# Servo motor for axis 1 of a heavy robot arm

**Who needs it**
- A builder of six-axis robots, for the motor that swings the whole arm. It has a pinion, a holding brake and a resolver.
- Fitters exchange it on site.

**Targets**
- 3,000 a year
- 3.8 kW: 9 N m at 4,030 rpm, 27 N m peak, from a 230 V inverter
- Holds at least 20 N m with the power off; 24 V and at most 2 A to release
- Cogging below 0.2 N m, for smooth slow paths
- Bearing life of 20,000 hours at rated torque and speed
- Under 21 kg, so that two fitters can handle it without a crane
- At most 220 mm deep behind the mounting face
- Works cost of US$700

**Surroundings**
- Everything ahead of the mounting face stands in gear oil for good. No oil may reach the brake.
- Behind it: still air, dust and splashes. There is no place for a fan.

**What it must fit**
- Seat: 175 mm square, four M12 screws on a 200 mm circle
- Gear housing: bore 165 H7, with a 25 mm pilot
- Pinion: 20 teeth, module 1.25, 15° right-hand helix, 21 mm wide, its tip 137 mm ahead of the mounting face
- The gear wheel passes there, so only shaft and pinion may reach further forward than 115 mm.
- Harness: enters at the side through a 34 x 22 mm opening, whose plate has two M4 screws 44 mm apart. It ends in two nine-pole plugs that need 44 mm of free length each.

**The maker**
- A maker of electric drives
- It has no machine to finish gear teeth after hardening.
- Its winding machine lays wire through a needle 2.8 mm thick.

---

## What the pinion does to the shaft

The pitch circle is 20 × 1.25 / cos 15° = 25.9 mm. At 27 N m the mesh pushes the pinion aside with about 2,250 N and along the shaft with 560 N. At 9 N m these are 743 N and 186 N. The side force acts 126.5 mm ahead of the mounting face, so the layout starts with the front bearing.

A bearing at the mounting face would allow a short, simple housing. With the rear bearing 102.5 mm behind that face, it would carry 2,250 × 229 / 102.5 = 5,030 N. I put it in the nose, 37 mm behind the pinion's middle, with 192 mm between bearings. It then carries 2,250 × 229 / 192 = 2,680 N. This needs a long bell that stands in the oil.

The front bearing is a 6207, held both ways. The rear one is a 6205 that floats under a wave washer of 220 N. At rated load the front one sees 886 N across and up to 406 N along, an equivalent of about 1,290 N. With a rating of 25.5 kN that gives (25,500 / 1,290)³ million turns, or 32,000 hours at 4,030 rpm.

## The brake fills the bell

The usual place for a brake is behind the motor. Its steel parts are 49 mm long, and the motor is 198 mm deep without them: 247 mm breaks the limit of 220. The bell is hollow anyway, so the brake goes there. The price is that relining it means opening the motor.

Six springs close it. Each has a rate of 29 N/mm and is pressed by 5.5 mm, which makes 960 N in all. Two friction faces at a mean radius of 41.75 mm and a friction of 0.35 hold 2 × 0.35 × 960 × 0.04175 = 28 N m. At a friction of 0.25 they still hold 20 N m when new; 0.3 mm of wear slackens the springs and takes 5% off. So before release the lining needs a compound with a guaranteed friction of at least 0.3 when hot: worn, the springs press with 6 × 29 × 5.2 = 905 N and hold 2 × 0.3 × 905 × 0.04175 = 22.7 N m. A coil of 35 W lifts the armature 0.2 mm and takes 1.46 A at 24 V. I expect it to lift across 0.5 mm when hot, which leaves 0.3 mm for wear. That has to be tested.

The air gap comes from three finished sizes: a 16 mm sleeve, less a 7.8 mm armature and an 8 mm lining. Nobody has to set it.

## Where to split the housing

The brake's flange is 134 mm across and the stator's seat 129.8 mm, so the brake can't pass through the stator housing. The housing therefore splits at the mounting face into bell and stator housing, with an end shield behind. A connection box and a cover close the rear.

The five castings weigh about 5 kg in aluminium. In iron they would weigh some 8 kg more and take the motor past 21 kg. Bell, stator housing and end shield are A356 from gravity dies, with cored walls and stock on the turned faces. Milling them from solid would waste most of the metal, and sand moulds would cost labour on every piece. At 3,000 a year and US$700 a motor, steel dies are the better bargain. Box and cover have thin walls and many small holes, so they are die-cast in A380.

The bell is poured nose up. Its nose is cast thick to feed the heavy places below, and the surplus is bored away for the seal's seat.

## Torque without a fan

An induction rotor heats itself while it holds torque at standstill, and here no air carries that heat away. I use surface magnets on an inner rotor: six poles, 78 mm long, with a running gap of 0.6 mm.

The stator has nine teeth with one coil each. A distributed winding would overlap at the ends and need placing by hand or by another machine. Here the 2.8 mm needle winds each coil in place, through slot mouths of 3.2 mm and a lane of 3.5 mm between coils.

At rated speed I estimate 202 V induced between lines. With 12.3 A that is √3 × 202 × 12.3 / 422 = 10.2 N m, before warm magnets and iron loss take their share. A phase is 18 m of 1.5 mm wire, about 0.25 ohm hot, so the copper loses 3 × 12.3² × 0.25 = 113 W. Thermistors trip at 130 °C, the limit of the slot film.

Nine teeth and six poles cog 18 times a turn, every 20°. The rotor is built in three packs, each stepped by 6.7° through another key notch, so their main pulses cancel.

The stator is shrunk into its housing with 0.2 mm. At 130 °C aluminium outgrows steel by 9.4e-6 × 110 × 130 = 0.13 mm, which leaves about 0.07 mm. A spring pin keys the stack as well.

## A pinion that no hob could cut on the shaft

The pinion's tips measure 28.4 mm and its teeth end at a shaft of 34.9 mm. A hob would run into that shoulder. The pinion is therefore a piece of its own in 16MnCr5, carburised, with a 20 mm shank pressed into the shaft by 0.03 mm. The fit gives about 94 MPa over 17.5 mm of length, which carries some 120 N m at a friction of 0.12, over four times the peak. An M6 screw secures it, and an M8 thread in the shank takes a forcing screw to draw it.

The teeth can't be finished after hardening, so they are hobbed 0.1 mm thin to leave room for distortion.

The shaft is 42CrMo4. It is weakest in bending at the circlip groove, where it measures 33 mm outside and 20 mm inside: 2,250 × 28.5 / 3,050 = 21 MPa. The sharp groove can raise that fourfold, to 84 MPa; the steel endures over 300 MPa in rotating bending. The pinion's shank is thinner: in its relief, 19.4 mm outside and 8.2 mm inside, it bears 2,250 × 12.5 / 697 = 40 MPa, or 160 MPa with as sharp a notch, which 16MnCr5 endures too.

## Keeping the oil ahead of the brake

The seal's track runs at 7.4 m/s in hot oil, so the double-lip shaft seal is made of fluororubber. It is trapped between a steel carrier and a wall of the bell. The front bearing's own rubbing seals are a second barrier. O-rings close the pilot, the carrier and the joint between bell and flange. The rear joints have flat gaskets, squeezed to metal stops.

## Leads and resolver

The brake's leads end in a small plug that meets a socket in the flange. From there they run through a cored passage to the connection box. Phases, brake and earth share one nine-pole plug; resolver and thermistors use the other. Each phase has two contacts of 15 A, which carry 6 A each at rated torque. At the peak of about 38 A they carry 19 A each, so their heating limits how long a peak may last. Before the design is released, a heating test of the plug must show how long, and the inverter's overload trip must be set to that.

The resolver is a bought pancake unit behind the rear bearing. With the cover off, a pin spanner turns its stator to zero through the box's floor, and a spring ring holds it.

## Order of assembly and service

1. Wind the stator, shrink it into the housing and pin it.
2. Build and balance the rotor, then turn the finished brake onto its hub in view.
3. Press the rotor into the front bearing in the bell; screw the brake down; fit circlip and seal.
4. Lower the housing over the rotor on a guide. Join the brake's plug while 40 mm are still open. Before the first motor is built, the guide needs a screw drive that holds the housing at every height, or the magnets can pull it down onto the fitter's fingers.
5. Fit shim, wave washer and end shield, then resolver, box, plugs and cover.

On site, two M10 threads in the flange jack the motor out of its seat. A cap protects the pinion in transit.

## Check against the brief

- **3,000 a year:** the dies, moulds and stamping tools suit it. Times for winding and assembly have yet to show some 12 motors a working day.
- **9 N m, 27 N m, 4,030 rpm, 230 V, in still air:** to be tested, heating above all. A heat balance must come first, and the speed up to which 230 V drives the peak current.
- **Holding 20 N m:** calculated at 28 N m new and 26 N m worn, with a friction of 0.35; to be tested hot with the chosen lining, since 0.25 would fall short once worn.
- **24 V, 2 A:** the coil is rated at 1.46 A; release when hot is to be tested.
- **Cogging below 0.2 N m:** estimated at 1% of rated torque; to be tested.
- **Bearings, 20,000 hours:** fatigue life is met by calculation, 32,000 at the front. Grease beside hot oil may last less: its life must be worked out for the bearing's temperature. Life of grease and seal is to be tested.
- **Mass below 21 kg:** met, 18.4 kg.
- **Depth of 220 mm:** met, 198 mm.
- **Forward limit of 115 mm:** met, 113.5 mm at the seal carrier's lip.
- **Seat, pilot, pinion, harness:** met as drawn: flange 175 mm square, holes on 200 mm, pilot 165 h7 by 25 mm, the brief's teeth 21 mm wide with their tip at 137 mm, opening 34 x 22 mm with M4 threads 44 mm apart, and 49 mm free ahead of each plug for the 44 mm needed.
- **Oil, dust and splashes:** to be tested.
- **US$700:** not costed; bought parts, castings and labour must be priced before release. Cast housings, coils wound in place and a gap that needs no setting serve it.

Weak spots: the unfinished teeth add backlash, and the brake lies deep inside. The pinion's press fit also reaches 1.5 mm under the front bearing, whose seat must be measured after pressing and ground back to size where it has swollen. The model still lacks the lining compound with guaranteed friction, the guide's screw drive and an overload trip setting based on the plug's heating test.

design.py (build123d, millimetres) builds the pieces and their assembly, and ends with product, the parts list, where each made piece names the folder of its shop programs. Its other words: bodies: what moves as one, the first standing still; joins: how the copies of a body hold; joints: a tree, each at 0 in the pose drawn; after: joints that move first; loose: taken away before the rest moves; stops: copies that meet at the end of a range; springs: their two ends; cables: drawn only; order: each copy with the way it comes from, and how far; show: about six seconds of the product at work; stands: false if it is held, hung or bolted down; mounted: what a wall, door or bench holds; part_of: the larger machine; in_place: wound, tied or threaded where it sits; yearly: how many are made in a year; spec: the ratings, loads, sizes and flows of such a product; drives: what moves each axis. Part 1 of 3:

FILE: design.py
"""Axis servo motor with pinion, holding brake and resolver: 3.8 kW, 9 N m, flange 175.

Pieces are drawn about the shaft: z runs along it from the mounting face to the rear, x toward the cable opening, y up.
Names that end in _Z are stations along the shaft.
"""

import functools
import math

from build123d import *


# ---- Castings: bell, stator housing and end shield in gravity dies; connection box and cover under pressure
DRAFT = 1  # outside faces, degrees
CORE_DRAFT = 1.5  # faces that shrink onto a core
STOCK = 1.5  # left on faces that are machined
CAST_R, DIE_CAST_R = 1.5, 0.8  # inside corners
FEED_W = 12  # pads under the risers, through which the heavy places are fed
LEAD_IN = 0.5  # chamfer of bores, spigots and seats
FLANK = 60  # slope of a lobe's flank against its flat
LOBE_R, VALLEY_R = 7, 5
QUARTERS, DIAGONALS = (0, 90, 180, 270), (45, 135, 225, 315)
CLEAR = {4: 4.5, 5: 5.5, 6: 6.6}  # clearance holes
PITCH = {4: 0.7, 5: 0.8, 6: 1, 8: 1.25, 10: 1.5}
DOWEL_D, DOWEL_L, DOWEL_DEPTH, DOWEL_TIGHT, DOWEL_FREE = 4, 10, 5, 3.98, 4.2  # ISO 2338: tight in one casting, free in the next

# ---- Bell
NOSE_Z, NOSE_D = -112, 84
PILOT_D, PILOT_Z = 165, -25  # h7, enters the gear housing
BAND_D, RIB_END_Z = 163, -58
RIBS, RIB_W, RIB_H, RIB_EDGE, RIB_ROOT = 16, 6, 2, 0.7, 1.2
RIB_NOSE_Z, RIB_KNEE_Z, RIB_KNEE_R = -102.5, -88, 13
DOME_NOSE_Z, DOME_KNEE_Z, DOME_NOSE_R, DOME_KNEE_R = -93.5, -89, 10, 13
ORING_Z, ORING_CORD, GROOVE_W, GROOVE_DEPTH = -11, 3, 4, 2.3
BELL_ROOM_D, BELL_FLOOR_Z, BELL_FLOOR_R = 150, -82, 10  # the floor feeds the brake's pads and the screws' bosses
BELL_SCREWS, BELL_SCREW_R, BELL_SCREW_A, BELL_BOSS_D = 8, 75, 22.5, 11.5
BELL_DOWEL_A = 180
CARRIER_D, CARRIER_L, CARRIER_TIGHT = 74, 9, 0.1
CARRIER_RING_Z, CARRIER_RING_BORE, KNURL_L = -106, 70, 4  # the hot bell grows away from it: a knurl holds it and an O-ring seals it
CARRIER_LIP_D, CARRIER_LIP_H, CARRIER_BLEND, CARRIER_BORE = 43, 1.5, 4, 36.5
SEAL_D, SEAL_W, SEAL_DEPTH = 52, 7, 7.3  # DIN 3760 AS 35 x 52 x 7, and the depth of its bore
CARRIER_WALL = CARRIER_L - SEAL_DEPTH
SEAL_STOP_D, SEAL_STOP_T = 47, 3.5  # the wall that backs the seal against the oil's pressure, and passes the opened circlip
SEAL_STOP_Z = NOSE_Z + CARRIER_L
FRONT_BORE, FRONT_OD, FRONT_W, FRONT_Z = 35, 72, 17, -98  # bearing 6207
FRONT_END_Z = FRONT_Z + FRONT_W
FRONT_SHOULDER_D, FRONT_HUB_D = 64, 83
FRONT_TIGHT = 0.025  # N6: the outer ring goes into the warm bell with retaining compound, and is clamped
RETAINER_D, RETAINER_T, RETAINER_SCREW_R, RETAINER_BOSS_D = 98, 3, 42, 10
RETAINER_PINCH = 0.15  # the outer ring stands proud of its hub

# ---- Stator housing
FLANGE, FLANGE_T, FLANGE_R = 175, 12, 19
BOLT_CIRCLE, BOLT_HOLE = 200, 13.5  # ISO 273 for M12
JACK_A, JACK_D = 36, 10
HOUSING_FLAT, HOUSING_HALF, HOUSING_END_Z = 83.5, 45.5, 80  # a lobe's flat: distance from the shaft, half width
SKIN, WEB, TUBE_D, POCKET_FLOOR_Z, POCKET_FLOOR_R = 3.5, 3.5, 137.4, 7, 0.75
FRONT_SPIGOT_D, REAR_SPIGOT_D, SPIGOT_L, SPIGOT_PLAY = 141, 135, 6, 0.1
REAR_SPIGOT_PLAY = 0.18  # as turned: the shrunk-in stator swells this spigot, and leaves it a close slip fit
STATOR_STOP_D = 124
LOCK_A, LOCK_D, LOCK_L, LOCK_WALL, LOCK_TAPER, LOCK_SLOT = 200, 4, 24, 0.8, 0.75, 0.48  # spring pin that keys the stator to the hot housing, ISO 8752
FACE_RING_D, FACE_CORD, FACE_GROOVE_W, FACE_GROOVE_DEPTH = 160, 2, 2.6, 1.55
TIE_AT, TIE_BOSS_D, TIE_L = (42, 75), 12, 30
LEAD_A, LEAD_R, SHIELD_LEAD_R = 10, 72.8, 74.6  # way of the brake's leads
SOCKET, SOCKET_SLOT, SOCKET_MOUTH_Z, SOCKET_BACK_Z = (9, 4), (9.2, 4.2), -8, 11  # their connector in the flange
BRAKE_PLUG_L, BRAKE_PLUG_NOSE, BRAKE_PLUG_TIGHT, PLUG_CHANNEL = 10, (7, 2.4, 6), 0.08, (15, 77)  # the bell's wall is relieved for it: width, radius
BUSH_BORE, BUSH_D, BUSH_L, BUSH_MOUTH, BUSH_HOLE, LEAD_HOLE, BRAKE_WIRE = 5, 6.5, 12, 8, 6.2, 4.8, 1.4
LABEL_SIZE, LABEL_Z, FILM_T = (55, 20), 49.5, 0.2

# ---- End shield
THIN_GASKET, THIN_GAP = 1, 0.8  # as cut, and as squeezed when the spigot bottoms
GASKET_T, GASKET_GAP, FOAM_GAP, STOP_D = 1.5, 1.2, 1, 8  # as cut, and as squeezed down to the stops round the screws
SHIELD_Z, SHIELD_END_Z = HOUSING_END_Z + THIN_GAP, 143.8
SHIELD_FRONT, SHIELD_REAR = (83, 45.3), (80.4, 38.6)
POCKET_Z, POCKET_FRONT, POCKET_REAR, POCKET_R = 96, (27, 66), (31, 69.5), 5  # inner corner of the sloping pockets
POCKET_EDGE = 1.2
CREASE_Z, CREASE = 138, (80.2, 38.4)  # the taper ends here, and a short band rises to the rear face
SHIELD_ROOM_D, SHIELD_WALL_Z, SHIELD_WALL_T, SHIELD_WALL = 131, 101, 5, 4
SHIELD_ROOM_CORNER, SHIELD_HOLLOW_Z = (25, 64), 91
REAR_BORE, REAR_OD, REAR_W, REAR_Z = 25, 52, 15, 95  # bearing 6205
REAR_HUB_D, REAR_SHOULDER_D, REAR_PLAY = 63, 44, 0.01  # the outer ring floats, H6
CREEP_Z, CREEP_CORD, CREEP_GROOVE_W, CREEP_GROOVE_DEPTH = REAR_Z + REAR_W / 2, 2, 2.6, 1.7  # an O-ring in the seat keeps that ring from creeping and knocking when hot
WAVE_OD, WAVE_ID, WAVE_T, WAVE_FREE, WAVE_H = 51.6, 43.5, 0.8, 4.2, 2.8  # 160 N/mm over 1.4: 220 N, and 150 N with heat and the bearings' play
WAVE_BITE, SHIM_T = 0.2, 0.5  # the washer is modelled as fitted, its crests in the ring; the shim is chosen from 0.1 to 1 to give WAVE_H
REAR_SEAT_Z = REAR_Z + REAR_W + SHIM_T + WAVE_H
WINDOW_R, WINDOW_W, WINDOW_ARC = 48, 14, 60  # for the leads
RESOLVER_D, RESOLVER_BORE, RESOLVER_ROTOR_D, RESOLVER_Z, RESOLVER_L = 52, 17, 32, 118, 20  # size 21
RESOLVER_END_Z = RESOLVER_Z + RESOLVER_L
NEST_END_Z, SPANNER_R, SPANNER_HOLE = 130, 21.5, (3, 4)  # its stator stands out of the seat, and a pin spanner turns it to zero
CLAMP_D, CLAMP_BORE, CLAMP_T, CLAMP_SCREW_R, CLAMP_BOSS_D = 78, 55, 0.8, 32.5, 10
CLAMP_TAB_R, CLAMP_TAB_W, CLAMP_PINCH = 23, 10, 0.4  # four tabs between the screws, sprung onto the resolver
CLAMP_Z = RESOLVER_END_Z - CLAMP_PINCH
EARTH_AT, EARTH_BOSS_D, FACED_D = (-47, 0), 11, 110  # the earth's boss is faced with the clamp's, and stays bare

# ---- Connection box and cover
BOX_Z, BOX_END_Z = SHIELD_END_Z + GASKET_GAP, 185
BOX_FLAT, BOX_HALF, BOX_WALL, BOX_FLOOR = 81, 39, 4, 4
BOX_EDGE = 1.2
BOX_EYE_D, BOX_EYE_REACH, BOX_EYE_W = 68, 62, 58  # opening in its floor, over the leads and the screws of resolver and earth
BOX_SCREW_AT, BOX_BOSS_D = (44, 44), 12
LIP_L, LIP_W, LIP_T, LIP_PLAY = 3, 24, 2.5, 0.6  # locating lips
OPENING_Z, OPENING_SIZE, GLAND_SCREWS = 164, (34, 22), 44  # for the robot's gland plate
PATCH_Z, PATCH_SIZE = 160, (42, 68)
PAD_Z, PAD_D = 158, 9.5  # bosses on the box's floor
SPOT_D, SPOT = 8.5, 0.3  # collars and their seats are spot-faced and stay bare: they earth box and cover
COVER_Z, COVER_END_Z, COVER_WALL = BOX_END_Z + FOAM_GAP, 198, 3.5
COVER_FLAT, COVER_HALF, COVER_BEVEL, COVER_EDGE = 80.8, 39, 9.5, 1.5
NOTCH_SCREWS = [(-25, 73), (-25, -73)]
SUNK_SCREWS = [(72, 24), (72, -24)]  # their bosses also take the gland plate's blind threads
COVER_SEAT_Z, NOTCH_W, SINK_D, COVER_BOSS_D = 192.5, 15, 9.5, 12
PRY_AT, PRY_SIZE = 28.5, (9, 2.5, 1.5)
BRACKET_X, BRACKET_Y = -16, 48  # 49 lie free ahead of each receptacle, for the harness's plug and its leads
BRACKET_W, BRACKET_T, BRACKET_H, BRACKET_FOOT = 32, 2.5, 34, 20
BRACKET_SCREW_X, BRACKET_SCREW_PITCH = 12, 14
PLUG_W, PLUG_FRONT, PLUG_BACK, PLUG_H, PLUG_PITCH = 18, 14, 11, 20, 5
PLUG_CUT_OUT, PLUG_BARB = PLUG_W + 0.4, 0.8

# ---- Stator
STATOR_D, STATOR_BORE, STATOR_TIGHT = 130, 74, 0.2  # the housing is shrunk on at 200 C; 0.07 of the grip is left when the thermistors trip
STATOR_SHEET, STATOR_SHEETS, STACK_Z = 0.35, 220, 2
STACK_L = round(STATOR_SHEET * STATOR_SHEETS, 2)
STACK_END_Z = STACK_Z + STACK_L
TEETH, TOOTH_W, TOOTH_ROOT, SLOT_MOUTH, TIP_BACK = 9, 14, 53, 3.2, 39.5
PEG_R, PEG_D, PEG_PLAY, PEG_L, WELD_NOTCH_D = 58, 4, 0.4, 4, 4
LINER_T, WEDGE_T, WEDGE_W = 0.3, 0.8, 12
LINER_LAP, FOOT_PLAY = 2.5, 0.1  # the liners stand out of the stack beside the insulators' feet, for creepage
LINER_L = STACK_L + 2 * LINER_LAP
INSULATOR_D, INSULATOR_T, INSULATOR_H, INSULATOR_WALL, INSULATOR_IN = 122, 2, 12, 1.8, 40.7
COIL_IN, COIL_OUT, COIL_HEAD = 42.6, 52.4, 9
COIL_TURNS, COIL_WIRE, COIL_GAP = 25, 1.5, 3.5  # in layers of 6, 5, 6, 5 and 3; the lane between two coils passes the winder's needle of 2.8, and parts the phases
THERMISTOR = (7, 3, 2.4)

# ---- Rotor and pinion
PINION_Z, SHAFT_Z = -137, -116
PINION_TEETH, PINION_MODULE, PINION_HELIX, PINION_BACKLASH = 20, 1.25, 15, 0.1
PINION_PITCH_D = PINION_TEETH * PINION_MODULE / math.cos(math.radians(PINION_HELIX))
PINION_D = PINION_PITCH_D + 2 * PINION_MODULE
SHANK_D, SHANK_L, SHANK_TIGHT = 20, 21, 0.03
PULL_D, PULL_L, PULL_CLEAR = 8, 14, 8.2  # thread in the shank, by which a forcing screw draws the pinion
PINION_SINK_D, PINION_SINK, PINION_SCREW_L = 11, 6.5, 50
CAP_D, CAP_WALL, CAP_L, CAP_HOLE, CAP_R = 32, 2.5, 22.5, 17, 2.5
CAP_GRIP = 0.5  # on the tips of the teeth
CIRCLIP_T, CIRCLIP_GROOVE_D, CIRCLIP_GROOVE_W = 1.5, 33, 1.6  # DIN 471
TRACK_D, TRACK_LEAD_IN = FRONT_BORE - 0.1, (1.5, 2.6)  # the bearing passes clear over the seal's track; 35 h11 and lead-in to DIN 3760
SEAT_D, COLLAR_D, COLLAR_Z, NECK_D = 42, 48, -7.5, 41
SEAT_TIGHT, HUB_TIGHT, BEARING_TIGHT, KEY_TIGHT = 0.06, 0.04, 0.01, 0.03  # the bearings on k5, the keys in P9
JOURNALS = (TRACK_D, FRONT_BORE + BEARING_TIGHT, SEAT_D + HUB_TIGHT, SEAT_D + SEAT_TIGHT, REAR_BORE + BEARING_TIGHT, RESOLVER_BORE - 0.02)  # as ground, from front to rear
REAR_NECK_D, RELIEF_W, RELIEF_DEPTH = 31, 2, 0.3  # reliefs at the ground shoulders
KEY, KEY_DEPTH, HUB_KEY_W, HUB_KEY_DEPTH = (12, 8, 28), 5, 12.1, 3.3  # DIN 6885, D10 in the hub
TAIL_KEY, TAIL_KEY_DEPTH, TAIL_KEY_Z = (3, 3, 10), 1.8, RESOLVER_Z + RESOLVER_L / 2  # the resolver's, DIN 6885
RING_D, RING_T = 70, 5  # balance rings
ROTOR_D, ROTOR_SHEET, PACK_SHEETS = 64, 1, 26
POLES, MAGNET_T, MAGNET_ARC, MAGNET_ROWS, BAND_T = 6, 4, 50, 3, 0.4  # each row on a welded pack of its own
MAGNET_RIB, ROTOR_HOLE_R, ROTOR_HOLE_D = (5.3, 1), 26, 4
MAGNET_L = PACK_SHEETS * ROTOR_SHEET
ROTOR_L = MAGNET_ROWS * MAGNET_L
ROTOR_Z = STACK_Z + (STACK_L - ROTOR_L) / 2
ROTOR_END_Z = ROTOR_Z + ROTOR_L
SKEW = 360 / math.lcm(TEETH, POLES) / MAGNET_ROWS  # from row to row, a third of a cogging period: 1% of the rated torque is left
NOTCH_ANGLES = [(row - 1) * (120 - SKEW) for row in range(MAGNET_ROWS)]  # each pack takes the key in another of the sheet's notches
PACK_KEY, PACK_KEY_DEPTH, NOTCH = (5, 5, 70), 3, (5.05, 2.3)  # DIN 6885; it sets the skew, and the poles to the resolver's key
SHAFT_END_Z, SPACER_Z, SPACER_D = RESOLVER_END_Z - 0.5, REAR_Z + REAR_W + 0.5, 24
END_WASHER_D, END_WASHER_T = 22, 5

# ---- Brake
BRAKE_Z, BRAKE_L, BRAKE_D, BRAKE_BORE = -73, 28, 114, 46
BRAKE_FLANGE_D, BRAKE_FLANGE_T, BRAKE_SCREW_R, BRAKE_PAD_W, BRAKE_REGISTER = 134, 7, 62, 12, 4
BRAKE_LEAD_IN = 1.5  # leads the flange into the bell's register
BRAKE_COIL_ID, BRAKE_COIL_OD, BRAKE_COIL_DEPTH, POTTING_T = 62, 90, 21, 1.5
BRAKE_LEAD_A, BRAKE_LEAD_Z, LEAD_SLIT = -35, -52, 3  # the coil's leads drop through a slit from the pole's face into their hole
AIR_GAP = 0.2  # within 0.05, from three finished sizes: sleeve, armature and lining; the hot coil lifts across 0.5 on 21.6 V
ARMATURE_T, PLATE_T, PLATE_BORE = 7.8, 4.8, 73
DISC_D, DISC_T, DISC_NOTCHES, DISC_NOTCH_D = 86, 2, 12, 5
LINING_D, LINING_ID, LINING_T = 92, 75, 8  # moulded round the disc's notched rim
SPRING_R, SPRING_D, SPRING_WIRE, SPRING_COILS, SPRING_FREE, SPRING_POCKET = 51, 8.5, 1.6, 7, 24.5, (9, 18.8)
SPRING_L = SPRING_POCKET[1] + AIR_GAP
SPRING_ANGLES = [BRAKE_LEAD_A + 30 + 60 * i for i in range(6)]
SLEEVE_R, SLEEVE_D, SLEEVE_BORE, SLEEVE_PLAY = 51.5, 9, 5.3, 0.4
SLEEVE_ANGLES = [BRAKE_LEAD_A + 60 + 120 * i for i in range(3)]
POLE_Z = BRAKE_Z + BRAKE_L
ARMATURE_Z = POLE_Z + AIR_GAP
LINING_Z = ARMATURE_Z + ARMATURE_T
DISC_Z = LINING_Z + (LINING_T - DISC_T) / 2
PLATE_Z = LINING_Z + LINING_T
HUB_TEETH, HUB_MODULE, HUB_L, HUB_FACE, HUB_BOSS_D, HUB_BACKLASH = 26, 2.5, 28, 9, 57, 0.5
HUB_Z = COLLAR_Z - HUB_L
KEY_Z = COLLAR_Z - 0.5 - KEY[2] / 2
KEYWAYS = [(KEY, SEAT_D / 2 - KEY_DEPTH, KEY_Z), (PACK_KEY, SEAT_D / 2 - PACK_KEY_DEPTH, ROTOR_Z + ROTOR_L / 2),
           (TAIL_KEY, RESOLVER_BORE / 2 - TAIL_KEY_DEPTH, TAIL_KEY_Z)]  # key, radius of its floor, station

# Tapped holes: thread, full thread's depth, drilled depth
BELL_TAP, RETAINER_TAP, BRAKE_TAP, TIE_TAP = (5, 11, 14), (4, 9, 11.5), (5, 10.5, 13), (6, 16, 20)
CLAMP_TAP, BOX_TAP, COVER_TAP, PAD_TAP = (4, 10, 13), (5, 13, 16), (5, 11, 14), (4, 9, 11)
EARTH_TAP, GLAND_TAP, SLEEVE_TAP = (5, 10, 13), (4, 7, 8.5), (5, 11, 14)
PINION_TAP, END_TAP = (6, 16, 20), (6, 15, 19)


def tan(degrees):
    return math.tan(math.radians(degrees))


def polar(r, degrees):
    return r * math.cos(math.radians(degrees)), r * math.sin(math.radians(degrees))


def turned(point, degrees):
    """A point of the cross-section, turned about the shaft."""
    c, s = polar(1, degrees)
    return point[0] * c - point[1] * s, point[0] * s + point[1] * c


def at(z):
    return Plane.XY.offset(z)


def rounded(corners):
    """A flat face through corners (x, y) or (x, y, radius)."""
    face = Face(Wire.make_polygon([c[:2] for c in corners]))
    for x, y, *radius in corners:
        if radius and radius[0]:
            face = face.fillet_2d(radius[0], [face.vertices().sort_by_distance((x, y, 0))[0]])
    return face if face.normal_at().Z > 0 else -face


def spin(corners, mode=Mode.ADD):
    """Revolves a half section, given as (radius, z) or (radius, z, fillet), into the piece in hand."""
    return revolve(Plane.XZ * rounded(corners), Axis.Z, mode=mode)


def draw_out(faces, z0, z1, taper=0, mode=Mode.ADD):
    """Extrudes faces from station z0 to z1, narrowing by the taper."""
    for face in faces.faces():
        face = at(z0) * (face if (face.normal_at().Z > 0) == (z1 > z0) else -face)
        extrude(face, amount=abs(z1 - z0), taper=taper, mode=mode)


def core(face, z0, z1, taper, radius, bosses=()):
    """The steel that forms a pocket from station z0 to its floor at z1, with the floor's edges rounded."""
    with BuildPart() as steel:
        draw_out(face, z0, z1, taper)
        if bosses:
            add(bosses, mode=Mode.SUBTRACT)
        fillet(rim(steel.part, z1), radius)
    return steel.part


def pins(points, d, z0, z1, taper=0):
    """Round bosses or core pins, of diameter d at station z0."""
    end = d - 2 * abs(z1 - z0) * tan(taper)
    planes = [Plane((x, y, z0), z_dir=(0, 0, z1 - z0)) for x, y in points]
    return [Solid.make_cone(d / 2, end / 2, abs(z1 - z0), p) if taper else Solid.make_cylinder(d / 2, abs(z1 - z0), p) for p in planes]


def bore(points, d, z0, z1):
    add(pins(points, d, z0, z1), mode=Mode.SUBTRACT)


def drilled(d, depth):
    """A blind hole down from z = 0, with the drill's point."""
    return Solid.revolve(Plane.XZ * rounded([(0, 0), (d / 2, 0), (d / 2, -depth), (0, -depth - d / 2 * tan(20))]), 360, Axis.Z)


def tapped(planes, tap):
    """Blind tapped holes into each plane's -z: the thread at its major diameter, then the tap drill and its point."""
    d, thread, depth = tap
    hole = drilled(d - PITCH[d], depth) + pins(AXIS, d, 0, -thread)
    add([plane * hole for plane in planes], mode=Mode.SUBTRACT)


def facing(points, z, way=1):
    return [Plane((x, y, z), z_dir=(0, 0, way)) for x, y in points]


def lobed(flat, half, inset=0, blocks=None, radius=3):
    """The body's outline: four flats, and a valley on each diagonal. blocks: {corner: (across, out)} takes a block off those of the eight corners, counted from the far lobe's lower one."""
    flat, half = flat - inset, half - inset * tan(FLANK / 2)
    valley = half + (flat - half) / (1 + tan(FLANK))
    corners = []
    for k in range(8):
        if k in (blocks or {}):
            u, v = blocks[k]
            run = [(flat, u, radius), (v, u, radius), (v, half + (flat - v) / tan(FLANK), radius)]
        else:
            run = [(flat, half, max(LOBE_R - inset, radius))]
        run = run + [(valley, valley, VALLEY_R)] if k % 2 else [(x, -y, r) for x, y, r in run[::-1]]
        corners += [(*turned((x, y), k // 2 * 90), r) for x, y, r in run]
    return rounded(corners)


def eased(sketch, radius):
    """Rounds the outer corners of each face of a sketch."""
    faces = [Face(face.outer_wire().offset_2d(-radius).offset_2d(radius)) for face in sketch.faces()]
    return Sketch(faces)


def disc(d, centre=(0, 0)):
    return Face(Wire.make_circle(d / 2, Plane((*centre, 0))))


def finger(point, width, degrees, reach=30):
    """A boss at the point, with a web of its own width running off at that angle."""
    a, b, c, d, tip = [Vector(*point) + Vector(*turned(p, degrees)) for p in ((0, -width / 2), (reach, -width / 2), (reach, width / 2), (0, width / 2), (-width / 2, 0))]
    return Face(Wire([Edge.make_line(a, b), Edge.make_line(b, c), Edge.make_line(c, d), Edge.make_three_point_arc(d, tip, a)]))


def rim(part, z):
    """The edges that lie in the station z."""
    return part.edges().filter_by(lambda e: abs(e.bounding_box().min.Z - z) < 1e-3 and abs(e.bounding_box().max.Z - z) < 1e-3)


AXIS = [(0, 0)]
BOLTS = [polar(BOLT_CIRCLE / 2, a) for a in DIAGONALS]
JACKS = [polar(BOLT_CIRCLE / 2, JACK_A + a) for a in (0, 180)]
BELL_BOLTS = [polar(BELL_SCREW_R, BELL_SCREW_A + i * 360 / BELL_SCREWS) for i in range(BELL_SCREWS)]
BELL_DOWEL = [polar(BELL_SCREW_R, BELL_DOWEL_A)]
RETAINER_BOLTS = [polar(RETAINER_SCREW_R, a) for a in DIAGONALS]
BRAKE_BOLTS = [polar(BRAKE_SCREW_R, a) for a in DIAGONALS]
TIES = [turned(TIE_AT, a) for a in QUARTERS]
SHIELD_DOWEL = [(-TIE_AT[0], TIE_AT[1])]
SOCKET_AT, SHIELD_LEAD_WAY = polar(LEAD_R, LEAD_A), [polar(SHIELD_LEAD_R, LEAD_A)]
CLAMP_BOLTS = [polar(CLAMP_SCREW_R, a) for a in DIAGONALS]
BOX_BOLTS = [turned(BOX_SCREW_AT, a) for a in QUARTERS]
COVER_BOLTS = NOTCH_SCREWS + SUNK_SCREWS
BRACKET_BOLTS = [(BRACKET_X + BRACKET_SCREW_X, s * BRACKET_Y + t * BRACKET_SCREW_PITCH / 2) for s in (1, -1) for t in (1, -1)]
SPRINGS = [polar(SPRING_R, a) for a in SPRING_ANGLES]
SLEEVES = [polar(SLEEVE_R, a) for a in SLEEVE_ANGLES]
LOCK = [polar(STATOR_D / 2, LOCK_A)]
PEGS = [polar(PEG_R, a) for a in (0, 120, 240)]
ROTOR_HOLES = [polar(ROTOR_HOLE_R, a) for a in (60, 180, 300)]
TOOTH_PITCH = 360 / TEETH
TOOTH_ANGLES = [i * TOOTH_PITCH for i in range(TEETH)]


# ---- Castings

@functools.cache
def bell_casting():
    def band(z):
        return BAND_D / 2 - (PILOT_Z - z) * tan(DRAFT * 1.5)

    nose, foot, outside = NOSE_D / 2, NOSE_D / 2 + 1, FLANGE / 2
    pilot, hub_end = PILOT_D / 2 + STOCK, FRONT_END_Z + STOCK
    with BuildPart() as recess:  # between two ribs, on -x
        spin([(outside, RIB_END_Z + 1), (band(RIB_END_Z) - RIB_H, RIB_END_Z), (band(DOME_KNEE_Z) - RIB_H, DOME_KNEE_Z, DOME_KNEE_R), (foot, DOME_NOSE_Z, DOME_NOSE_R), (nose + 0.3, NOSE_Z), (outside, NOSE_Z)])
        apex, (run, spread) = RIB_W / 2 / polar(1, 180 / RIBS)[1], polar(FLANGE, 180 / RIBS)
        draw_out(rounded([(-apex, 0), (-apex - run, spread), (-apex - run, -spread)]), RIB_END_Z + 2, NOSE_Z, -DRAFT, Mode.INTERSECT)
        clear = recess.faces().sort_by(Axis.X)[0].edges() + rim(recess.part, NOSE_Z)
        fillet([e for e in recess.edges() if e not in clear and (abs(e.center().Y) > 1 or e.center().Z > RIB_END_Z - 1)], RIB_ROOT)
    with BuildPart() as room:
        wall = BELL_ROOM_D / 2 - (STOCK - BELL_FLOOR_Z) * tan(CORE_DRAFT)
        spin([(0, STOCK), (BELL_ROOM_D / 2, STOCK), (wall, BELL_FLOOR_Z + 1, BELL_FLOOR_R), (FRONT_HUB_D / 2, BELL_FLOOR_Z - 2, CAST_R), (FRONT_HUB_D / 2 - 0.3, hub_end), (0, hub_end)])
        width, reach = PLUG_CHANNEL
        draw_out(rounded([(*turned((r, y), LEAD_A), 3) for r, y in ((reach, -width / 2), (reach, width / 2), (reach - width, width / 2), (reach - width, -width / 2))]), STOCK, PILOT_Z, CORE_DRAFT)
        add(pins(BELL_BOLTS + BELL_DOWEL, BELL_BOSS_D, STOCK, BELL_FLOOR_Z - 3, -DRAFT), mode=Mode.SUBTRACT)
        add(pins(RETAINER_BOLTS, RETAINER_BOSS_D, hub_end, BELL_FLOOR_Z - 3, -3), mode=Mode.SUBTRACT)
        for point, a in zip(BRAKE_BOLTS, DIAGONALS):  # pads and register of the brake
            draw_out(finger(point, BRAKE_PAD_W, a), BRAKE_Z + STOCK, BELL_FLOOR_Z - 3, -2, Mode.SUBTRACT)
            draw_out(finger(point, BRAKE_PAD_W - 2, a) - disc(BRAKE_FLANGE_D - 2 * STOCK), BRAKE_Z + BRAKE_REGISTER, BRAKE_Z, -2, Mode.SUBTRACT)
    with BuildPart() as bell:
        spin([(0, STOCK), (pilot + 0.2, STOCK), (pilot - 0.3, PILOT_Z), (BAND_D / 2, PILOT_Z), (band(RIB_KNEE_Z), RIB_KNEE_Z, RIB_KNEE_R),
              (nose + 0.3, RIB_NOSE_Z, 2), (nose, NOSE_Z - STOCK, 4), (0, NOSE_Z - STOCK)])
        with PolarLocations(0, RIBS, 180 / RIBS):
            add(recess.part, mode=Mode.SUBTRACT)
        fillet(bell.edges(Select.NEW), RIB_EDGE)
        add(room.part, mode=Mode.SUBTRACT)
        seat, stop, mouth = FRONT_OD / 2 - STOCK, SEAL_STOP_D / 2 - STOCK, nose - FEED_W  # the nose's pad is bored away for the seal carrier
        spin([(0, hub_end), (seat + 0.25, hub_end), (seat - 0.25, FRONT_Z + STOCK, CAST_R), (FRONT_SHOULDER_D / 2 - STOCK, FRONT_Z + STOCK), (stop + 0.1, SEAL_STOP_Z + SEAL_STOP_T + 1), (stop - 0.1, SEAL_STOP_Z - STOCK),
              (mouth - 0.15, SEAL_STOP_Z - STOCK, CAST_R), (mouth + 0.15, NOSE_Z - STOCK), (0, NOSE_Z - STOCK)], Mode.SUBTRACT)
    return bell.part


def make_bell():
    pilot, groove, register = PILOT_D / 2, PILOT_D / 2 - GROOVE_DEPTH, FRONT_SPIGOT_D / 2
    seat, step, stop, mouth, hub_end = (FRONT_OD - FRONT_TIGHT) / 2, FRONT_SHOULDER_D / 2, SEAL_STOP_D / 2, CARRIER_D / 2, FRONT_END_Z - RETAINER_PINCH
    with BuildPart() as bell:
        add(bell_casting())
        # pilot with its O-ring groove, rim and register
        spin([(pilot + 3, STOCK), (pilot + 3, PILOT_Z - 1), (pilot - 1, PILOT_Z - 1), (pilot - 1, PILOT_Z), (pilot, PILOT_Z + 2), (pilot, ORING_Z - GROOVE_W / 2), (groove, ORING_Z - GROOVE_W / 2),
              (groove, ORING_Z + GROOVE_W / 2), (pilot, ORING_Z + GROOVE_W / 2), (pilot, 0), (register + LEAD_IN, 0), (register, -LEAD_IN), (register, -SPIGOT_L - 1), (0, -SPIGOT_L - 1), (0, STOCK)], Mode.SUBTRACT)
        # seats of brake, bearing and seal carrier, and the seal's stop
        bore(AXIS, BRAKE_FLANGE_D + 0.1, BRAKE_Z, -SPIGOT_L)
        spin([(0, BRAKE_Z), (RETAINER_D / 2 + 1, BRAKE_Z), (RETAINER_D / 2 + 1, hub_end), (seat + LEAD_IN, hub_end), (seat, hub_end - LEAD_IN), (seat, FRONT_Z), (step, FRONT_Z),
              (step, SEAL_STOP_Z + SEAL_STOP_T), (stop, SEAL_STOP_Z + SEAL_STOP_T), (stop, SEAL_STOP_Z), (mouth, SEAL_STOP_Z), (mouth, NOSE_Z + 1.5), (mouth + LEAD_IN, NOSE_Z), (NOSE_D, NOSE_Z), (NOSE_D, NOSE_Z - STOCK), (0, NOSE_Z - STOCK)], Mode.SUBTRACT)
        tapped(facing(BELL_BOLTS, 0), BELL_TAP)
        tapped(facing(BRAKE_BOLTS, BRAKE_Z), BRAKE_TAP)
        tapped(facing(RETAINER_BOLTS, hub_end), RETAINER_TAP)
        bore(BELL_DOWEL, DOWEL_TIGHT, 0, -DOWEL_DEPTH - 1)
    return bell.part


def housing_section(z):
    """Flat and half width of the stator housing's lobes at a station."""
    inset = (z - FLANGE_T) * tan(DRAFT)
    return HOUSING_FLAT - inset, HOUSING_HALF - inset * tan(FLANK / 2)


def hollows(section, tube_d, skin, diagonal_web=WEB, solid=()):
    """Cored passages between the tube and the lobed skin, round the bosses of four screws and a dowel, and round what else stays solid."""
    webs = [Face.make_rect(2 * FLANGE, diagonal_web if a in DIAGONALS else WEB).rotate(Axis.Z, a) for a in (0, 45, 90, 135)]
    boss = [v - TIE_BOSS_D / 2 for v in TIE_AT]
    return eased(lobed(*section, skin, {k: boss for k in (0, 2, 3, 4, 6)}) - disc(tube_d) - [*webs, *solid], 3)


@functools.cache
def housing_casting():
    end, tail, front = HOUSING_END_Z + STOCK, HOUSING_END_Z + SPIGOT_L + STOCK, -SPIGOT_L - STOCK
    spigot = FRONT_SPIGOT_D / 2 + STOCK
    pockets = [core(face, end, POCKET_FLOOR_Z, DRAFT, POCKET_FLOOR_R) for face in hollows(housing_section(end), TUBE_D, SKIN).faces()]
    with BuildPart() as housing:
        draw_out(rounded([(*turned((FLANGE / 2, FLANGE / 2), a), FLANGE_R) for a in QUARTERS]), -STOCK, FLANGE_T, DRAFT)
        fillet(rim(housing.part, FLANGE_T), 1)
        draw_out(lobed(HOUSING_FLAT, HOUSING_HALF), FLANGE_T, end, DRAFT)
        fillet(housing.faces().filter_by(Plane.XY).filter_by_position(Axis.Z, FLANGE_T - 0.1, FLANGE_T + 0.1)[0].inner_wires()[0].edges(), CAST_R)
        spin([(0, front), (spigot, front), (spigot + 0.1, -STOCK, CAST_R), (spigot + 3, -STOCK), (spigot + 3, 0), (0, 0)])
        add(pins(AXIS, TUBE_D, end, tail, DRAFT))
        add(pockets, mode=Mode.SUBTRACT)
        seat, stop = STATOR_D / 2 - STOCK, STATOR_STOP_D / 2 - STOCK
        spin([(0, tail), (seat + 0.4, tail), (seat - 1, STACK_Z + STOCK, 1), (stop - 0.1, STACK_Z + STOCK), (stop + 0.2, front), (0, front)], Mode.SUBTRACT)
    return housing.part


def make_stator_housing():
    end, tail = HOUSING_END_Z, HOUSING_END_Z + SPIGOT_L
    front, rear = (FRONT_SPIGOT_D - SPIGOT_PLAY) / 2, (REAR_SPIGOT_D - REAR_SPIGOT_PLAY) / 2
    seat, stop = (STATOR_D - STATOR_TIGHT) / 2, STATOR_STOP_D / 2
    with BuildPart() as housing:
        add(housing_casting())
        # mounting face, both spigots, rear face and the stator's seat
        spin([(FLANGE, 0), (front, 0), (front, LEAD_IN - SPIGOT_L), (front - LEAD_IN, -SPIGOT_L), (stop, -SPIGOT_L), (stop, STACK_Z), (seat, STACK_Z), (seat, tail - LEAD_IN), (seat + LEAD_IN, tail),
              (rear - LEAD_IN, tail), (rear, tail - LEAD_IN), (rear, end), (FLANGE, end), (FLANGE, tail + STOCK), (0, tail + STOCK), (0, -SPIGOT_L - STOCK), (FLANGE, -SPIGOT_L - STOCK)], Mode.SUBTRACT)
        draw_out(disc(FACE_RING_D + FACE_GROOVE_W) - disc(FACE_RING_D - FACE_GROOVE_W), 0, FACE_GROOVE_DEPTH, mode=Mode.SUBTRACT)
        bore(BOLTS, BOLT_HOLE, 0, FLANGE_T)
        bore(JACKS, JACK_D, 0, FLANGE_T)
        bore(BELL_BOLTS, CLEAR[5], 0, POCKET_FLOOR_Z)
        with BuildSketch():  # for the brake's socket
            with Locations(SOCKET_AT):
                SlotOverall(*SOCKET_SLOT, rotation=LEAD_A + 90)
        extrude(amount=POCKET_FLOOR_Z + CAST_R, mode=Mode.SUBTRACT)
        with Locations(facing(LOCK, -SPIGOT_L, -1)):
            add(drilled(LOCK_D, LOCK_L + 1), mode=Mode.SUBTRACT)
        bore(BELL_DOWEL, DOWEL_FREE, 0, DOWEL_DEPTH + 1)
        bore(SHIELD_DOWEL, DOWEL_TIGHT, end, end - DOWEL_DEPTH - 1)
        tapped(facing(TIES, end), TIE_TAP)
    return housing.part


def screw_pocket(way):
    """What a sloping pocket takes off one corner of the upper lobe."""
    with BuildPart() as pocket:
        sections = ((POCKET_Z, POCKET_FRONT), (SHIELD_END_Z + STOCK, POCKET_REAR))
        loft([at(z) * rounded([(way * u, v, POCKET_R), (way * FLANGE, v), (way * FLANGE, FLANGE), (way * u, FLANGE)]) for z, (u, v) in sections], ruled=True)
        fillet(rim(pocket.part, POCKET_Z).filter_by(lambda e: max(abs(e.center().X), e.center().Y) < FLANGE - 1), CAST_R)
    return pocket.part


def shield_wall():
    """The inner side of the end shield's wall at its rear face."""
    return lobed(*SHIELD_REAR, SHIELD_WALL, {k: SHIELD_ROOM_CORNER for k in range(8)})


def shield_room():
    """The opening in that face, between the four screw bosses."""
    return eased(shield_wall() - [finger(p, BOX_BOSS_D, a) for p, a in zip(BOX_BOLTS, DIAGONALS)], 3)


def shield_hollows():
    """The cores in the front face, between four feed pads: shallow under the sloping pockets, and down to the wall under the flats, but for the bush's seat."""
    outline, reach = (SHIELD_FRONT, REAR_SPIGOT_D + 2 * SKIN, SKIN + 0.5, FEED_W), POCKET_FRONT[0] - SHIELD_WALL
    corners = [Face.make_rect(FLANGE, FLANGE, Plane((*turned((reach + FLANGE / 2,) * 2, a), 0))) for a in QUARTERS]
    deep = [face for face in hollows(*outline, corners).faces() if not face.is_inside(SHIELD_LEAD_WAY[0])]
    return [core(face, SHIELD_Z - STOCK, z, 2 * DRAFT, CAST_R) for faces, z in ((hollows(*outline).faces(), SHIELD_HOLLOW_Z), (deep, SHIELD_WALL_Z)) for face in faces]


@functools.cache
def shield_casting():
    front, end, floor = SHIELD_Z - STOCK, SHIELD_END_Z + STOCK, SHIELD_WALL_Z + SHIELD_WALL_T
    hub_z, hub_end = REAR_Z - STOCK, RESOLVER_END_Z + STOCK
    hollow = shield_hollows()
    room = core(shield_room(), end, floor, CORE_DRAFT, CAST_R, pins(AXIS, REAR_HUB_D - 1, NEST_END_Z, floor, -DRAFT))
    pockets = [screw_pocket(way).rotate(Axis.Z, a) for way in (1, -1) for a in QUARTERS]
    with BuildSketch() as window:  # way of the motor's leads
        SlotArc(Edge.make_circle(WINDOW_R, start_angle=-WINDOW_ARC / 2, end_angle=WINDOW_ARC / 2), WINDOW_W)
    with BuildPart() as shield:
        loft([at(front) * lobed(*SHIELD_FRONT), at(CREASE_Z) * lobed(*CREASE), at(end) * lobed(*SHIELD_REAR)], ruled=True)
        add(pockets, mode=Mode.SUBTRACT)
        fillet(shield.edges(Select.NEW).filter_by_position(Axis.Z, front, SHIELD_END_Z), POCKET_EDGE)
        # rooms of the end winding and of the resolver, and the wall between them
        spin([(0, front), (SHIELD_ROOM_D / 2 + 0.4, front), (SHIELD_ROOM_D / 2 - 0.4, SHIELD_WALL_Z, 3), (REAR_HUB_D / 2 + 0.3, SHIELD_WALL_Z, 2), (REAR_HUB_D / 2, hub_z), (0, hub_z)], Mode.SUBTRACT)
        add(hollow + [room], mode=Mode.SUBTRACT)
        add(pins(CLAMP_BOLTS, CLAMP_BOSS_D, hub_end, floor, -DRAFT) + pins([EARTH_AT], EARTH_BOSS_D, hub_end, floor, -DRAFT))
        draw_out(Face.make_rect(2 * EARTH_BOSS_D, WEB, Plane((EARTH_AT[0] + EARTH_BOSS_D, 0, 0))), NEST_END_Z - 2, floor, -CORE_DRAFT)
        for a in DIAGONALS:
            spoke = Face.make_rect(BOX_SCREW_AT[0], WEB, Plane((BOX_SCREW_AT[0] + 2, 0, 0))).rotate(Axis.Z, a)
            draw_out(spoke, RESOLVER_Z, floor, -CORE_DRAFT)
        draw_out(window.sketch, floor, SHIELD_WALL_Z, 3, Mode.SUBTRACT)
        seat, step = REAR_OD / 2 - STOCK, REAR_SHOULDER_D / 2 - STOCK
        spin([(0, hub_z), (seat + 0.25, hub_z), (seat - 0.25, REAR_SEAT_Z - STOCK, CAST_R), (step + 0.1, REAR_SEAT_Z - STOCK), (step - 0.1, RESOLVER_Z + STOCK),
              (seat - 0.3, RESOLVER_Z + STOCK, CAST_R), (seat + 0.25, NEST_END_Z), (0, NEST_END_Z)], Mode.SUBTRACT)
    return shield.part


def make_end_shield():
    register, ledge, hub_end = REAR_SPIGOT_D / 2, HOUSING_END_Z + SPIGOT_L, CLAMP_Z
    seat, step, nest = (REAR_OD + REAR_PLAY) / 2, REAR_SHOULDER_D / 2, RESOLVER_D / 2 + 0.02
    with BuildPart() as shield:
        add(shield_casting())
        # front face, register, bearing seat, resolver seat and rear face
        spin([(FLANGE, SHIELD_Z - STOCK), (FLANGE, SHIELD_Z), (register + LEAD_IN, SHIELD_Z), (register, SHIELD_Z + LEAD_IN), (register, ledge), (REAR_HUB_D / 2 + 2, ledge), (REAR_HUB_D / 2 + 2, REAR_Z),
              (seat + LEAD_IN, REAR_Z), (seat, REAR_Z + LEAD_IN), (seat, REAR_SEAT_Z), (step, REAR_SEAT_Z), (step, RESOLVER_Z), (nest, RESOLVER_Z), (nest, NEST_END_Z - LEAD_IN), (nest + 2 * LEAD_IN, NEST_END_Z + LEAD_IN),
              (nest + 2 * LEAD_IN, hub_end), (FACED_D / 2, hub_end), (FACED_D / 2, SHIELD_END_Z), (FLANGE, SHIELD_END_Z), (FLANGE, SHIELD_END_Z + STOCK), (0, SHIELD_END_Z + STOCK), (0, SHIELD_Z - STOCK)], Mode.SUBTRACT)
        draw_out(disc(2 * (seat + CREEP_GROOVE_DEPTH)), CREEP_Z - CREEP_GROOVE_W / 2, CREEP_Z + CREEP_GROOVE_W / 2, mode=Mode.SUBTRACT)
        bore(TIES, CLEAR[6], SHIELD_Z, POCKET_Z)
        bore(SHIELD_DOWEL, DOWEL_FREE, SHIELD_Z, SHIELD_Z + DOWEL_DEPTH + 1)
        with Locations(facing(SHIELD_LEAD_WAY, SHIELD_Z, -1)):  # the first step leads the bush in, and it stops on the second
            add([drilled(BUSH_MOUTH, SHIELD_HOLLOW_Z - SHIELD_Z), drilled(BUSH_HOLE, SHIELD_HOLLOW_Z + BUSH_L - SHIELD_Z)], mode=Mode.SUBTRACT)
        bore(SHIELD_LEAD_WAY, LEAD_HOLE, SHIELD_Z, SHIELD_WALL_Z + SHIELD_WALL_T + CAST_R)
        tapped(facing(CLAMP_BOLTS, hub_end), CLAMP_TAP)
        tapped(facing([EARTH_AT], hub_end), EARTH_TAP)
        tapped(facing(BOX_BOLTS, SHIELD_END_Z), BOX_TAP)
    return shield.part


def box_section(z):
    inset = (z - BOX_Z) * tan(DRAFT)
    return BOX_FLAT - inset, BOX_HALF - inset * tan(FLANK / 2)


def box_room(boss_d=(COVER_BOSS_D, COVER_BOSS_D)):
    """The opening under the cover, between its four screw bosses."""
    bosses = [finger(p, boss_d[0], math.copysign(90, p[1]) + math.copysign(20, p[1])) for p in NOTCH_SCREWS] + [finger(p, boss_d[1], 0) for p in SUNK_SCREWS]
    return eased(lobed(*box_section(BOX_END_Z), BOX_WALL) - bosses, 2.5)


def lips(reach, root=0):
    """Four lips that locate a casting inside the flats of the one ahead of it."""
    return Sketch([Face.make_rect(LIP_T + root, LIP_W, Plane((reach - LIP_PLAY - (LIP_T - root) / 2, 0, 0))).rotate(Axis.Z, a) for a in QUARTERS])


def stops(points, z, gap):
    """Collars under the face at z, with stock to face, through which the screws clamp metal on metal."""
    add(pins(points, STOP_D, z, z - gap - SPOT, 5))
    add(pins(points, CLEAR[5], z, z - gap - SPOT, -3), mode=Mode.SUBTRACT)


def opening_plane():
    """On the box's flat, in the middle of the cable opening, facing outward."""
    return Plane((box_section(OPENING_Z)[0], 0, OPENING_Z), x_dir=(0, 1, 0), z_dir=(1, 0, 0))


def opening_core():
    with BuildPart() as opening:
        with BuildSketch(opening_plane().offset(1)):
            RectangleRounded(*OPENING_SIZE, OPENING_SIZE[1] / 2 - 2)
        extrude(amount=-BOX_WALL - 3, taper=3)
        with BuildSketch(opening_plane().offset(1)):  # two pins core the gland plate's threads
            with GridLocations(GLAND_SCREWS, 0, 2, 1):
                Circle(1.5)
        extrude(amount=-GLAND_TAP[2] - 0.5, taper=1.5)
    return opening.part


@functools.cache
def box_casting():
    floor, opening = BOX_Z + BOX_FLOOR, opening_core()
    room = core(box_room(), BOX_END_Z, floor, DRAFT, DIE_CAST_R, pins(BRACKET_BOLTS, PAD_D, PAD_Z, floor, -3))
    with BuildPart() as box:
        draw_out(lobed(BOX_FLAT, BOX_HALF), BOX_Z, BOX_END_Z, DRAFT)
        fillet(rim(box.part, BOX_END_Z), 0.5)
        fillet(rim(box.part, BOX_Z), BOX_EDGE)
        add(room, mode=Mode.SUBTRACT)
        draw_out(lips(SHIELD_REAR[0] - SHIELD_WALL), BOX_Z, BOX_Z - LIP_L, 5)
        stops(BOX_BOLTS, BOX_Z, GASKET_GAP)
        draw_out(eased(disc(BOX_EYE_D) + Face.make_rect(2 * BOX_EYE_REACH, BOX_EYE_W), 5), floor, BOX_Z, 3, Mode.SUBTRACT)
        # the bosses are cored from both ends, and the pads from above
        add(pins(COVER_BOLTS, 3.8, BOX_END_Z, BOX_END_Z - COVER_TAP[1], 2), mode=Mode.SUBTRACT)
        add(pins(NOTCH_SCREWS, 6, BOX_Z, BOX_END_Z - COVER_TAP[2] - 3, 2) + pins(SUNK_SCREWS, 6, BOX_Z, OPENING_Z - 4.5, 2), mode=Mode.SUBTRACT)
        add(pins(BRACKET_BOLTS, 3, PAD_Z, PAD_Z - PAD_TAP[1], 2) + pins(BOX_BOLTS, CLEAR[5], BOX_Z, floor, -3), mode=Mode.SUBTRACT)
        add(opening, mode=Mode.SUBTRACT)
    return box.part


def gland_planes():
    return [opening_plane().shift_origin(opening_plane().from_local_coords((s * GLAND_SCREWS / 2, 0, 0))).offset(0.1) for s in (1, -1)]


def make_connection_box():
    with BuildPart() as box:
        add(box_casting())
        tapped(facing(COVER_BOLTS, BOX_END_Z), COVER_TAP)
        tapped(facing(BRACKET_BOLTS, PAD_Z), PAD_TAP)
        tapped(gland_planes(), GLAND_TAP)
        bore(COVER_BOLTS, SPOT_D, BOX_END_Z - SPOT, BOX_END_Z)
        bore(BOX_BOLTS, SPOT_D, SHIELD_END_Z, SHIELD_END_Z - SPOT)
    return box.part


def pry_slots():
    """Two slots in the cover's rim, to lever it off."""
    with BuildPart() as slots:
        for a in (0, 90):
            draw_out(Face.make_rect(PRY_SIZE[0], 2 * PRY_SIZE[1], Plane((PRY_AT, COVER_FLAT, 0))).rotate(Axis.Z, a), COVER_Z, COVER_Z + PRY_SIZE[2], 5)
    return slots.part.solids()

@functools.cache
def cover_casting():
    def bevel(inset):
        x, z = -COVER_FLAT + inset, COVER_END_Z - COVER_BEVEL - inset * tan(22.5)
        return Plane.XZ * rounded([(x - 5, z - 5), (x + 20, z + 20), (x - 5, z + 20)])

    reach, slots = box_section(BOX_END_Z)[0] - BOX_WALL, pry_slots()
    with BuildPart() as room:
        add(core(box_room((NOTCH_W + 5, SINK_D + 5)), COVER_Z, COVER_END_Z - COVER_WALL, 3, DIE_CAST_R))
        draw_out(lips(reach, 2 * LIP_PLAY), COVER_Z, COVER_END_Z, -3, Mode.SUBTRACT)
        extrude(bevel(COVER_WALL), amount=FLANGE, both=True, mode=Mode.SUBTRACT)
    with BuildPart() as cover:
        draw_out(lobed(COVER_FLAT, COVER_HALF), COVER_Z, COVER_END_Z, CORE_DRAFT)
        extrude(bevel(0), amount=FLANGE, both=True, mode=Mode.SUBTRACT)
        fillet(cover.edges(Select.NEW) + rim(cover.part, COVER_END_Z), COVER_EDGE)
        add(room.part, mode=Mode.SUBTRACT)
        draw_out(lips(reach), COVER_Z, COVER_Z - LIP_L, 5)
        stops(COVER_BOLTS, COVER_Z, FOAM_GAP + SPOT)
        for x, y in NOTCH_SCREWS:
            draw_out(finger((x, y + math.copysign(2, y)), NOTCH_W, math.copysign(90, y)), COVER_SEAT_Z, COVER_END_Z + 1, -3, Mode.SUBTRACT)
            fillet(cover.edges(Select.NEW).filter_by_position(Axis.Z, COVER_SEAT_Z + 1, COVER_END_Z + 1), DIE_CAST_R)
        add(pins(SUNK_SCREWS, SINK_D, COVER_SEAT_Z, COVER_END_Z, -3) + pins(COVER_BOLTS, CLEAR[5], COVER_Z, COVER_SEAT_Z, -CORE_DRAFT), mode=Mode.SUBTRACT)
        add(slots, mode=Mode.SUBTRACT)
    return cover.part


def make_cover():
    with BuildPart() as cover:
        add(cover_casting())
        bore(COVER_BOLTS, SPOT_D, BOX_END_Z - SPOT, BOX_END_Z - 2 * SPOT)
    return cover.part


# ---- Seals and films

def flat_piece(face, thickness):
    with BuildPart() as piece:
        extrude(face, amount=thickness, dir=(0, 0, 1))
    return piece.part


def holes(points, d):
    return [disc(d, p) for p in points]


def make_housing_gasket():
    ring = lobed(*housing_section(HOUSING_END_Z), 0.2) - disc(REAR_SPIGOT_D + 0.6)
    return flat_piece(ring - holes(TIES, 6.2) - holes(SHIELD_DOWEL, CLEAR[4]) - holes(SHIELD_LEAD_WAY, BUSH_HOLE), THIN_GASKET)


def make_box_gasket():
    outline = lobed(*SHIELD_REAR, 0.3, {k: [v - 0.3 for v in POCKET_REAR] for k in range(8)})
    return flat_piece(outline - shield_wall(), GASKET_T)


def make_cover_gasket():
    return flat_piece(lobed(*box_section(BOX_END_Z), 0.6) - box_room() - holes(COVER_BOLTS, STOP_D), GASKET_T)


def make_label():
    with BuildPart() as label:
        with BuildSketch():
            RectangleRounded(*LABEL_SIZE, 1.5)
        extrude(amount=FILM_T)
    return label.part


def make_patch():
    with BuildPart() as patch:
        with BuildSketch():
            SlotOverall(*PATCH_SIZE[::-1], rotation=90)
        extrude(amount=FILM_T)
    return patch.part


def make_seal_carrier():
    outer, lip, eye, nest, back = (CARRIER_D + CARRIER_TIGHT) / 2, CARRIER_LIP_D / 2, CARRIER_BORE / 2, SEAL_D / 2, NOSE_Z + CARRIER_L
    with BuildPart() as carrier:
        spin([(eye, NOSE_Z - CARRIER_LIP_H), (lip, NOSE_Z - CARRIER_LIP_H), (lip + CARRIER_LIP_H, NOSE_Z, CARRIER_BLEND), (outer - LEAD_IN, NOSE_Z), (outer, NOSE_Z + LEAD_IN),
              (outer, back - 1), (outer - LEAD_IN, back), (nest + 0.3, back), (nest, back - 0.8), (nest, NOSE_Z + CARRIER_WALL), (eye, NOSE_Z + CARRIER_WALL)])
        draw_out(disc(CARRIER_D + 1) - disc(2 * (outer - FACE_GROOVE_DEPTH)), CARRIER_RING_Z - FACE_GROOVE_W / 2, CARRIER_RING_Z + FACE_GROOVE_W / 2, mode=Mode.SUBTRACT)
    return carrier.part


def make_cap():
    mouth, front, grip = PINION_Z - CAP_WALL + CAP_L, PINION_Z - CAP_WALL, (PINION_D - CAP_GRIP) / 2
    with BuildPart() as cap:
        spin([(CAP_HOLE / 2 + 0.1, front), (CAP_D / 2 - CAP_L * tan(DRAFT), front, CAP_R), (CAP_D / 2, mouth), (grip + (CAP_L - CAP_WALL) * tan(0.6), mouth), (grip, PINION_Z, 0.5), (CAP_HOLE / 2, PINION_Z)])
    return cap.part


def make_retainer():
    with BuildPart() as retainer:
        with BuildSketch():
            Circle(RETAINER_D / 2)
            Circle(FRONT_SHOULDER_D / 2, mode=Mode.SUBTRACT)
            with Locations(RETAINER_BOLTS):
                Circle(CLEAR[4] / 2, mode=Mode.SUBTRACT)
        extrude(amount=RETAINER_T)
    return retainer.part


# ---- Rotor

def teeth(count, module, root_d, tip_d, thicker=0, helix=0):
    """The outline of an involute wheel of 20 degrees, with a tooth on +x."""
    pitch_r = count * module / math.cos(math.radians(helix)) / 2
    pressure = math.atan(tan(20) / math.cos(math.radians(helix)))
    base = pitch_r * math.cos(pressure)

    def half(r):
        roll = math.acos(min(base / r, 1))
        return math.degrees(math.pi / 2 / count + thicker / 2 / pitch_r + math.tan(pressure) - pressure - math.tan(roll) + roll)

    root, tip, edges = root_d / 2, tip_d / 2, []
    for i in range(count):
        a = i * 360 / count
        rise, fall = ([polar(r, a + side * half(r)) for r in radii] for side, radii in ((-1, (root, (root + tip) / 2, tip)), (1, (tip, (root + tip) / 2, root))))
        gap_end = polar(root, a + 360 / count - half(root))
        edges += [Edge.make_three_point_arc(*rise), Edge.make_three_point_arc(rise[2], polar(tip, a), fall[0]), Edge.make_three_point_arc(*fall), Edge.make_three_point_arc(fall[2], polar(root, a + 180 / count), gap_end)]
    return Face(Wire(edges))


def relief(r, z, way):
    """The undercut in a seat of radius r that runs off a shoulder at z, rearward or forward."""
    return [(r - RELIEF_DEPTH, z), (r - RELIEF_DEPTH, z + way * RELIEF_W), (r, z + way * RELIEF_W)][::way]


def make_pinion():
    face, tip, shank, end = SHAFT_Z - PINION_Z, PINION_D / 2, (SHANK_D + SHANK_TIGHT) / 2, SHAFT_Z + SHANK_L
    twist = math.degrees(face * tan(PINION_HELIX) / (PINION_PITCH_D / 2))
    wheel = teeth(PINION_TEETH, PINION_MODULE, PINION_D - 4.5 * PINION_MODULE, PINION_D, -PINION_BACKLASH, PINION_HELIX)
    with BuildPart() as pinion:
        add(Solid.extrude_linear_with_rotation(at(PINION_Z) * wheel, (0, 0, PINION_Z), (0, 0, face), twist))
        spin([(tip - 1.8, PINION_Z - 1), (tip + 1, PINION_Z - 1), (tip + 1, PINION_Z + 1.8)], Mode.SUBTRACT)
        spin([(0, SHAFT_Z), *relief(shank, SHAFT_Z, 1), (shank, end - 1.5), (shank - LEAD_IN, end), (0, end)])
        bore(AXIS, PULL_D, PINION_Z, end)
        bore(AXIS, PULL_CLEAR, PINION_Z, end - PULL_L)
        bore(AXIS, PINION_SINK_D, PINION_Z, PINION_Z + PINION_SINK)
    return pinion.part


def make_shaft():
    track, front, hub, seat, rear, tail = (d / 2 for d in JOURNALS)
    neck, collar, back = NECK_D / 2, COLLAR_D / 2, REAR_NECK_D / 2
    socket, floor, seat_end = SHANK_D / 2, SHAFT_Z + SHANK_L + 1, ROTOR_END_Z + RING_T + 1.5
    with BuildPart() as shaft:
        spin([(0, floor), (socket, floor), (socket, SHAFT_Z + LEAD_IN), (socket + LEAD_IN, SHAFT_Z), (track - TRACK_LEAD_IN[0], SHAFT_Z), (track, SHAFT_Z + TRACK_LEAD_IN[1]),
              (track, FRONT_Z - CIRCLIP_GROOVE_W), (CIRCLIP_GROOVE_D / 2, FRONT_Z - CIRCLIP_GROOVE_W), (CIRCLIP_GROOVE_D / 2, FRONT_Z), (front, FRONT_Z), *relief(front, FRONT_END_Z, -1),
              (neck, FRONT_END_Z), (neck, HUB_Z - 5), (hub, HUB_Z - 3), (hub, COLLAR_Z), (collar, COLLAR_Z), (collar, ROTOR_Z - RING_T), (seat, ROTOR_Z - RING_T),
              (seat, seat_end - 1.5), (seat - LEAD_IN, seat_end), (back, seat_end), (back, REAR_Z), *relief(rear, REAR_Z, 1), (rear, SPACER_Z - LEAD_IN), (rear - LEAD_IN, SPACER_Z),
              (tail, SPACER_Z), (tail, SHAFT_END_Z - LEAD_IN), (tail - LEAD_IN, SHAFT_END_Z), (0, SHAFT_END_Z)])
        for (width, height, length), r, z in KEYWAYS:
            with BuildSketch(Plane((r, 0, z), x_dir=(0, 0, 1), z_dir=(1, 0, 0))):
                SlotOverall(length, width - KEY_TIGHT)
            extrude(amount=height, mode=Mode.SUBTRACT)
        tapped(facing(AXIS, floor, -1), PINION_TAP)
        tapped(facing(AXIS, SHAFT_END_Z), END_TAP)
    return shaft.part


def key_notches():
    width, depth = NOTCH
    corners = [(SEAT_D / 2 + u, v * width / 2) for u, v in ((depth, -1), (depth, 1), (-depth, 1), (-depth, -1))]
    return [rounded([(*turned(c, a), 0.5) for c in corners]) for a in NOTCH_ANGLES]


def make_rotor_sheet():
    with BuildPart() as sheet:
        with BuildSketch():
            Circle(ROTOR_D / 2)
            with PolarLocations(ROTOR_D / 2, POLES, 180 / POLES):  # ribs that space the magnets, and carry the welds
                RectangleRounded(2 * MAGNET_RIB[1], MAGNET_RIB[0], 0.5)
            with Locations(ROTOR_HOLES):  # for the stacking pins
                Circle(ROTOR_HOLE_D / 2, mode=Mode.SUBTRACT)
            Circle(SEAT_D / 2, mode=Mode.SUBTRACT)
            add(key_notches(), mode=Mode.SUBTRACT)
        extrude(amount=ROTOR_SHEET)
    return sheet.part


def ring(inner_d, outer_d, length, edge=0):
    """A plain ring standing on z = 0, its edges broken."""
    a, b = inner_d / 2, outer_d / 2
    with BuildPart() as piece:
        spin([(a, 0), (b, 0), (b, length), (a, length)])
        if edge:
            chamfer(piece.edges().filter_by(GeomType.CIRCLE), edge)
    return piece.part


def make_balance_ring():
    return ring(SEAT_D, RING_D, RING_T, LEAD_IN)
